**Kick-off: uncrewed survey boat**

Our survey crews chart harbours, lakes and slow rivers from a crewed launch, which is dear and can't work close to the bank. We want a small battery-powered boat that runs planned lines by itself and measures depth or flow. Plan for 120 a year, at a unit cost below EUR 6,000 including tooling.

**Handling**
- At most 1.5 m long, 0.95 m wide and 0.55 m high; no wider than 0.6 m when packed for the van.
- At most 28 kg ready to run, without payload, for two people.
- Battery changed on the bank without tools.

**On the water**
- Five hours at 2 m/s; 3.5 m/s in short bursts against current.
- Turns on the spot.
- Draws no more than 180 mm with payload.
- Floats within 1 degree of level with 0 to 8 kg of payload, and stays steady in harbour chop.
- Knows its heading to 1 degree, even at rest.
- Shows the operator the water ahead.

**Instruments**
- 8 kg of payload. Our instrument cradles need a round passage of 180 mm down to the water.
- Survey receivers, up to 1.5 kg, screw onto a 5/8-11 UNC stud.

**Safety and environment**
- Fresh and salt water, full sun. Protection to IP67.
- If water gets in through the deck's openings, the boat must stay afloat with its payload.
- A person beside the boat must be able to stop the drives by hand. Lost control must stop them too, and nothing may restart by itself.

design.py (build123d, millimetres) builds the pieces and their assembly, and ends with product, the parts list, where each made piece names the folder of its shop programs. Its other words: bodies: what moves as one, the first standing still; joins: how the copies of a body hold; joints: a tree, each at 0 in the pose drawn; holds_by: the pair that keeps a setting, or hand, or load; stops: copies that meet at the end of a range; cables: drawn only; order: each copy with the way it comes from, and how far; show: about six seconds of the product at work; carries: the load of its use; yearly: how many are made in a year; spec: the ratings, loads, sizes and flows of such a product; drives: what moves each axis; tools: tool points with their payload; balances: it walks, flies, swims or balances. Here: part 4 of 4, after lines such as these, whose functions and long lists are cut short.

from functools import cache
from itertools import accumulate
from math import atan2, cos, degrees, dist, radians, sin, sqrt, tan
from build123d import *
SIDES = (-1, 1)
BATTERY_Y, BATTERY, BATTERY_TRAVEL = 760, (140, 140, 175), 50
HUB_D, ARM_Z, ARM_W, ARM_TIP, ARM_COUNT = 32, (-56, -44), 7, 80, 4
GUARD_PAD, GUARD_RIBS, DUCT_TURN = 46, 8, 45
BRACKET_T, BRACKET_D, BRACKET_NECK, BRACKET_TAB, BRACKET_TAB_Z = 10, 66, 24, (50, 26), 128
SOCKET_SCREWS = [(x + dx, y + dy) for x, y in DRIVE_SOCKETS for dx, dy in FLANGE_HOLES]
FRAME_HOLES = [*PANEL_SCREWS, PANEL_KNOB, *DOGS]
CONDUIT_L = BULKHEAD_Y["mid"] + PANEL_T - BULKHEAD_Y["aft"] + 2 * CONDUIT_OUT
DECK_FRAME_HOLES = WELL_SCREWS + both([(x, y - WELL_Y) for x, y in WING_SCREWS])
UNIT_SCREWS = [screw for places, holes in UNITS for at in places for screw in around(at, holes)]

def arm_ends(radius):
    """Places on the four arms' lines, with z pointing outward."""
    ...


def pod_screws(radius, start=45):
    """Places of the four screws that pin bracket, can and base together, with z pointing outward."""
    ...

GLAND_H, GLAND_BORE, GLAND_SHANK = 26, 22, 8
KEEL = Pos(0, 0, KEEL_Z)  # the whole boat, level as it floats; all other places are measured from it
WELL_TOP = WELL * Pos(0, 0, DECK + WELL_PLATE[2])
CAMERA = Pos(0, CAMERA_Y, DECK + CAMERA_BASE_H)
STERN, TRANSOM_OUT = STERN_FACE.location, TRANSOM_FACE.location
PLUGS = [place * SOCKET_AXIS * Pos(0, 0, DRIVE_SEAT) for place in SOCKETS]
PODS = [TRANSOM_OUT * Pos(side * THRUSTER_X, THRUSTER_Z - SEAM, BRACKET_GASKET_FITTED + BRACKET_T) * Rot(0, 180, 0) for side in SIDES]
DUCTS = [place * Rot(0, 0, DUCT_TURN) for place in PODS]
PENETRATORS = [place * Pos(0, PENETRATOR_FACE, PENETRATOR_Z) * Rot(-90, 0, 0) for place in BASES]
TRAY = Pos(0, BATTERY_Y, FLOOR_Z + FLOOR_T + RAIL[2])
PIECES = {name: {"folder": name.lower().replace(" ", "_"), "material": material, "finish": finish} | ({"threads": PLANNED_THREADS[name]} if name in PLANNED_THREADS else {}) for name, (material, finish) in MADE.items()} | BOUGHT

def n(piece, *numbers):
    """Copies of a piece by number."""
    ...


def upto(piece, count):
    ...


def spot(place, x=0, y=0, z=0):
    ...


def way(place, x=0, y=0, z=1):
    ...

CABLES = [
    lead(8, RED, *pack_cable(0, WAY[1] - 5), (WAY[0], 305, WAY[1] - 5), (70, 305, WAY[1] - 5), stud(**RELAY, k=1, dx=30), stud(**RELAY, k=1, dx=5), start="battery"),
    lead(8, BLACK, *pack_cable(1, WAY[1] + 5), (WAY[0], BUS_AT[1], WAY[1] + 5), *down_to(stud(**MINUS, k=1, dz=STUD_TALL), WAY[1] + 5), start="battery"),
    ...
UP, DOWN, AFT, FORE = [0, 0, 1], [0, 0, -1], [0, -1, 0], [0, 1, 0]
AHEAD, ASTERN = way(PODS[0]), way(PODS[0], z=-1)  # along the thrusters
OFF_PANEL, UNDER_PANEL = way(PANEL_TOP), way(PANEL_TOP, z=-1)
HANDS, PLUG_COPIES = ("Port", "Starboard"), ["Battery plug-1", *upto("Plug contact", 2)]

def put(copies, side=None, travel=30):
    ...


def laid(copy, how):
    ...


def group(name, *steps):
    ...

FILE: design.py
def thruster_steps(k):
    hand, one = HANDS[k], k + 1
    return [
        group(f"{hand} shaft", put(f"Shaft-{one}"), put([f"Bearing inner-{one}", f"Bearing outer-{one}"], ASTERN, 70)),
        group(f"{hand} propeller", put(f"{hand} propeller-1"), put(f"Hub sleeve-{one}", ASTERN, 20)),
        group(f"{hand} can", put(f"Motor can-{one}"), put(f"Stator-{one}", ASTERN, 90), put(f"Thruster bracket-{one}", ASTERN, 15), put(f"Anode-{one}", AHEAD, 15)),
        group(f"{hand} thruster", put(f"Motor base-{one}"), put(f"Shaft seal-{one}", AHEAD, 80), put(f"Inner shaft seal-{one}", AHEAD, 70), laid(f"Pod seal-{one}", "opened"),
              put(f"@{hand} shaft", AHEAD, 120), put(f"Lead guard-{one}", AHEAD, 120), put(f"Rotor-{one}", AHEAD, 70), put([f"Fore bearing inner-{one}", f"Fore bearing outer-{one}"], AHEAD, 15),
              put(f"Drive pin-{one}", way(PODS[k], 1, 0, 0), 25), put(f"@{hand} propeller", ASTERN, 40), put(f"Propeller nut-{one}", ASTERN, 20),
              put(f"Duct-{one}", ASTERN, 60), put(f"Weed guard-{one}", AHEAD, 200),
              *[put(f"Arm screw-{ARM_COUNT * k + j + 1}", way(DUCTS[k] * end), 15) for j, end in enumerate(arm_ends(GUARD_PAD))],
              put(f"@{hand} can", AHEAD, 100), *[put(f"Pod screw-{4 * k + j + 1}", way(PODS[k] * at), 15) for j, at in enumerate(pod_screws(BRACKET_D / 2))],
              put(f"Penetrator seal-{one}", way(PENETRATORS[k]), 15), put(f"Penetrator-{one}", way(PENETRATORS[k]), 15),
              put(f"Vane ring-{one}", ASTERN, 30), put(f"Duct cover-{one}", ASTERN, 30)),
        put(f"Bracket gasket-{one}", ASTERN), put(f"@{hand} thruster", ASTERN, 160), put(n("Bracket screw", 2 * k + 1, 2 * k + 2), ASTERN),
    ]


def float_steps(k, side):
    hand, one, outboard, inboard = HANDS[k], k + 1, [side, 0, 0], [-side, 0, 0]
    return [
        group(f"{hand} float", put(f"{hand} inner shell-1"), put(f"Float backing-{one}", outboard), put(f"Float foam-{one}", outboard), put(f"{hand} outer shell-1", outboard, 50),
              laid(f"Float trim-{one}", "wound"), put(f"{hand} wing-1", inboard, 40), put(n("Float screw", 3 * k + 1, 3 * k + 2, 3 * k + 3), inboard, 15)),
        put(f"@{hand} float", UP, 60),
    ]


# The strap is threaded through the tray while the hull is open; its ends hang free until the pack is in.
ORDER = [
    put("Hull-1"), put(upto("Thruster backing", 2), AHEAD, 20), put(upto("Transom knee", 2), UP, 100), put(upto("Bay rail", 2) + ["Leak sensor-1"], UP, 200), put("Well foot-1", UP, 200), put("Well tube-1", UP, 200),
    put(upto("Transom seal", 2), ASTERN), put(["Breather-1", "Drain plug-1"], ASTERN), put(upto("Transom nut", 2), AHEAD, 10),
    group("aft bulkhead", put("Aft bulkhead-1"), put("Bay seal-1", AFT), put("Bay breather-1", AFT), put("Bay nut-1", FORE), put(["Nut strip-1", *upto("Side foam", 2)], AFT),
          put(["Computer-1", "Radio-1"], AFT), put(upto("Bulkhead screw", 4), AFT)),
    group("bow bulkhead", put("Bow bulkhead-1"), laid("Grommet-1", "opened")),
    put("@aft bulkhead", UP, 250), put("Mid bulkhead-1", UP, 250), put(upto("Girder", 2), UP, 250), put("Floor-1", UP, 220), put(upto("Conduit", 2), FORE, CONDUIT_L + 5), put("@bow bulkhead", UP, 250),
    put("Bow foam-1", UP, 130), put("Satellite antenna-2", UP), put(upto("Slide rail", 2), UP, 200), put("Battery tray-1", UP, 200), put(upto("Tray guide", 4), UP, 200),
    put(upto("Tray washer", 4), UP, 200), put(upto("Tray screw", 4), UP, 200), laid("Battery strap-1", "threaded"),
    group("deck frame", put("Deck frame-1"), put(upto("Deck insert", len(DECK_FRAME_HOLES)), UP)),
    group("panel frame", put("Panel frame-1"), put(upto("Panel insert", len(FRAME_HOLES)), OFF_PANEL)),
    group("coaming", put("Coaming-1"), put(upto("Hatch insert", 4), UP)),
    group("bow backing", put("Bow backing-1"), put(upto("Bow insert", 2), UP)),
    group("deck", put("Deck-1"), put("@deck frame", DOWN, 80), put("@panel frame", DOWN, 80), put("@bow backing", DOWN, 80), put(upto("Handle backing", 2), way(STERN, z=-1), 40),
          put("Satellite antenna-1", DOWN, 60), put("@coaming", UP), put(upto("Quarter plate", 2), UP),
          put(upto("Socket seal", 4), UP), put(upto("Antenna socket", 2) + upto("Signal socket", 2) + upto("Lamp pad", 2), UP), put(upto("Lamp seal", 2), UP), put(["Port lamp-1", "Starboard lamp-1"], UP), put(upto("Socket nut", 4) + upto("Lamp nut", 2), DOWN, 70),
          put("Camera base-1", UP)),
    put("@deck", UP, 100), laid("Fender-1", "wound"), put("Handle-1", way(STERN)), put(upto("Handle screw", 4), way(STERN)), put("Bow handle-1", UP), put(n("Handle screw", 5, 6), UP),
    put("Camera seal-1", UP), put(["Camera body-1", "Camera ball-1", "Camera dome-1"], UP), put(upto("Camera screw", 3), UP),
    group("box", put("Electronics box-1"), put(["Autopilot-1", "Satellite receiver-1", "Power board-1"], UP, 80), put(upto("Board screw", 4), UP, 80), put(upto("Box gland", 2), AFT), put(upto("Gland nut", 2), FORE, 10),
          put("Box gasket-1", UP), put("Box lid-1", UP), put(upto("Lid screw", 4), UP)),
    put(upto("Rubber mount", 4), UP, 240), {"put": ["@box"], "path": [[0, 0, 2], [0, GLAND_H / 2, 0], [0, 0, 230]]}, put(upto("Box screw", 4), UP, 230), put(upto("Box post", 4), UP, 250),
    group("power circuit", put("Cooling plate-1"), put(upto("Speed controller", 2) + upto("Drive fuse", 2) + ["Control fuse-1", "Precharge fuse-1", "Contactor-1", "Minus bus-1"], UP), put(upto("Unit screw", len(UNIT_SCREWS)), UP, 60)),
    put("@power circuit", UP, 140), put(upto("Post screw", 4), UP, 140),
    group("panel", put("Control panel-1"), put(upto("Panel seal", 4) + upto("Coax seal", 2) + ["Socket seal-5"], OFF_PANEL),
          put(upto("Drive socket", 2) + upto("Coax socket", 2) + ["Power button-1", "Stop button-1", "Signal socket-3"], OFF_PANEL, 40), put("Battery gauge-1", UNDER_PANEL),
          put(upto("Socket screw", len(SOCKET_SCREWS)) + upto("Gauge screw", 2), OFF_PANEL), put(upto("Panel nut", 2) + upto("Coax nut", 2) + ["Socket nut-5"], UNDER_PANEL, 40)),
    put("Panel gasket-1", OFF_PANEL), put(upto("Panel washer", 4), OFF_PANEL), put("@panel", OFF_PANEL, 60), put(upto("Panel screw", 4) + ["Panel knob-1"], OFF_PANEL), put(upto("Panel dog", 2), OFF_PANEL), put(upto("Dog knob", 2), OFF_PANEL),
    *[step for k in range(2) for step in thruster_steps(k)],
    *[put(copies, way(place)) for k, place in enumerate(PLUGS, 1) for copies in ([f"Drive plug-{k}", f"Plug ring-{k}"], f"Plug cap-{k}")],
    group("carrier", put("Sounder carrier-1"), put("Transducer-1", UP), put(upto("Transducer screw", 4), UP)),
    group("sounder", put("Well plate-1"), put("Receiver boss-1", UP), put("Receiver stud-1", UP), put("Stud screw-1", DOWN), put(upto("Sounder rod", 4), DOWN), put(upto("Rod screw", 4), UP),
          put("@carrier", DOWN, 60), put(upto("Carrier screw", 4), DOWN)),
    put("@sounder", UP, 260), put(upto("Well screw", 4), UP),
    put(["Cellular antenna-1", "Radio antenna-1"] + upto("Signal plug", 2), UP), put("Signal plug-3", OFF_PANEL),
    put(upto("Wing pad", 2), UP), *[step for k, side in enumerate(SIDES) for step in float_steps(k, side)], put(upto("Wing screw", 6), UP),
    group("hatch", put("Hatch-1"), put("Hatch rim-1", DOWN)),
    put("Battery-1", UP, 220), put(PLUG_COPIES, UP, 40), put("Hatch gasket-1", UP), put("@hatch", UP, 50), put(upto("Hatch knob", 4), UP),
]


def joined(how, host, *copies):
    return [[copy, host, how] for copy in copies]


BULKHEAD_COPIES = ["Aft bulkhead-1", "Mid bulkhead-1", "Bow bulkhead-1"]
# glue: methacrylate between plastics, elastic polyurethane under metal, rubber and foam, retaining compound on the stators and, with activator, on the rotors, epoxy on the hub sleeves
JOINS = [
    *joined("glue", "Hull-1", "Deck-1", *BULKHEAD_COPIES, *upto("Girder", 2), "Well foot-1", *upto("Bay rail", 2), *upto("Thruster backing", 2), *upto("Transom knee", 2), "Leak sensor-1", "Transom nut-2"),  # the drain plug comes out, its nut stays
    *joined("glue", "Deck-1", "Fender-1", *BULKHEAD_COPIES, "Well tube-1", "Deck frame-1", "Camera base-1", "Coaming-1", "Panel frame-1", "Bow backing-1", "Satellite antenna-1", *upto("Quarter plate", 2), *upto("Lamp pad", 2), *upto("Handle backing", 2)),
    *joined("glue", "Well foot-1", "Well tube-1"), *joined("glue", "Hatch-1", "Hatch rim-1"), *joined("glue", "Battery tray-1", *upto("Tray guide", 4)),
    *joined("glue", "Floor-1", *upto("Girder", 2), *upto("Slide rail", 2)),
    *joined("glue", "Aft bulkhead-1", "Nut strip-1", *upto("Side foam", 2), *upto("Conduit", 2)), *joined("glue", "Mid bulkhead-1", *upto("Conduit", 2)), *joined("glue", "Bow foam-1", "Bow bulkhead-1", "Satellite antenna-2"),
    *joined("glue", "Electronics box-1", "Autopilot-1", "Satellite receiver-1"), *joined("glue", "Control panel-1", "Battery gauge-1"),
    *joined("press", "Deck frame-1", *upto("Deck insert", len(DECK_FRAME_HOLES))), *joined("press", "Coaming-1", *upto("Hatch insert", 4)),
    *joined("press", "Panel frame-1", *upto("Panel insert", len(FRAME_HOLES))), *joined("press", "Bow backing-1", *upto("Bow insert", 2)),
    *joined("press", "Battery-1", *upto("Plug contact", 2)), *joined("tie", "Battery-1", "Battery strap-1"),
    *[join for k, hand in enumerate(HANDS, 1) for join in (
        *joined("glue", f"{hand} inner shell-1", f"{hand} outer shell-1", f"Float backing-{k}", f"Float foam-{k}", f"Float trim-{k}"),
        *joined("press", f"Shaft-{k}", f"Drive pin-{k}", f"Bearing inner-{k}", f"Fore bearing inner-{k}"), *joined("glue", f"Shaft-{k}", f"Rotor-{k}"),
        *joined("press", f"Motor base-{k}", f"Shaft seal-{k}", f"Inner shaft seal-{k}"), *joined("glue", f"Motor base-{k}", f"Lead guard-{k}"),
        *joined("glue", f"{hand} propeller-1", f"Hub sleeve-{k}"), *joined("glue", f"Thruster backing-{k}", f"Transom knee-{k}"),
        *joined("glue", f"Motor can-{k}", f"Stator-{k}"))],
]

product = {
    "name": "Trimaran survey boat",
    "yearly": 120,
    "pieces": PIECES,
    "bodies": {
        "hull": ["Hull-1"],
        **{f"{hand.lower()} propeller": [f"Shaft-{k}", f"Rotor-{k}", f"Drive pin-{k}", f"{hand} propeller-1", f"Hub sleeve-{k}", f"Propeller nut-{k}", f"Bearing inner-{k}", f"Fore bearing inner-{k}"] for k, hand in enumerate(HANDS, 1)},
        "camera": ["Camera ball-1"],
        "battery": ["Battery tray-1", *upto("Tray guide", 4), "Battery-1", "Battery strap-1", *PLUG_COPIES],
    },
    "joins": JOINS,
    "joints": [
        *[{"name": f"{hand.lower()} drive", "type": "hinge", "on": "hull", "moves": f"{hand.lower()} propeller", "at": list(spot(KEEL * place)), "axis": AHEAD} for hand, place in zip(HANDS, PODS)],
        {"name": "camera pan", "type": "hinge", "on": "hull", "moves": "camera", "at": list(spot(KEEL * CAMERA)), "axis": UP},
        {"name": "trim", "type": "slide", "on": "hull", "moves": "battery", "at": list(spot(KEEL * TRAY)), "axis": FORE, "range": [-BATTERY_TRAVEL, BATTERY_TRAVEL], "holds_by": ["Tray washer-1", "Battery tray-1"]},
    ],
    "stops": [{"joint": "trim", "at": BATTERY_TRAVEL, "between": ["Battery tray-1", "Tray screw-1"]}, {"joint": "trim", "at": -BATTERY_TRAVEL, "between": ["Battery tray-1", "Tray screw-3"]}],
    "drives": [
        *[{"joint": f"{hand.lower()} drive", "by": [f"Stator-{k}", f"Rotor-{k}"], "rated": 1.15, "peak": 1.6, "speed": 42000} for k, hand in enumerate(HANDS, 1)],
        {"joint": "camera pan", "by": ["Camera body-1", "Camera ball-1"], "rated": 0.03, "peak": 0.05, "speed": 90},
    ],
    "tools": [{"on": "Well plate-1", "at": list(spot(KEEL * WELL_TOP)), "payload_kg": 8}],
    "carries": [{"on": ["Well plate-1"], "newtons": 80}],
    "balances": True,
    "cables": CABLES,
    "order": ORDER,
    "show": [
        {"light": True, "seconds": 0.5},
        {"move": {"port drive": -1440, "starboard drive": 1440, "camera pan": 60}, "seconds": 2, "steady": True},  # along a survey line
        {"move": {"port drive": -2520, "starboard drive": 360, "camera pan": -120}, "seconds": 1.5, "steady": True},  # turning on the spot
        {"move": {"port drive": -3960, "starboard drive": 1800, "camera pan": 0}, "seconds": 2, "steady": True},  # along the next line
    ],
    "spec": {"size": [820, 1300, 455], "grams": 24000, "volts": 28.8, "ip": 67, "run_hours": 5},
}
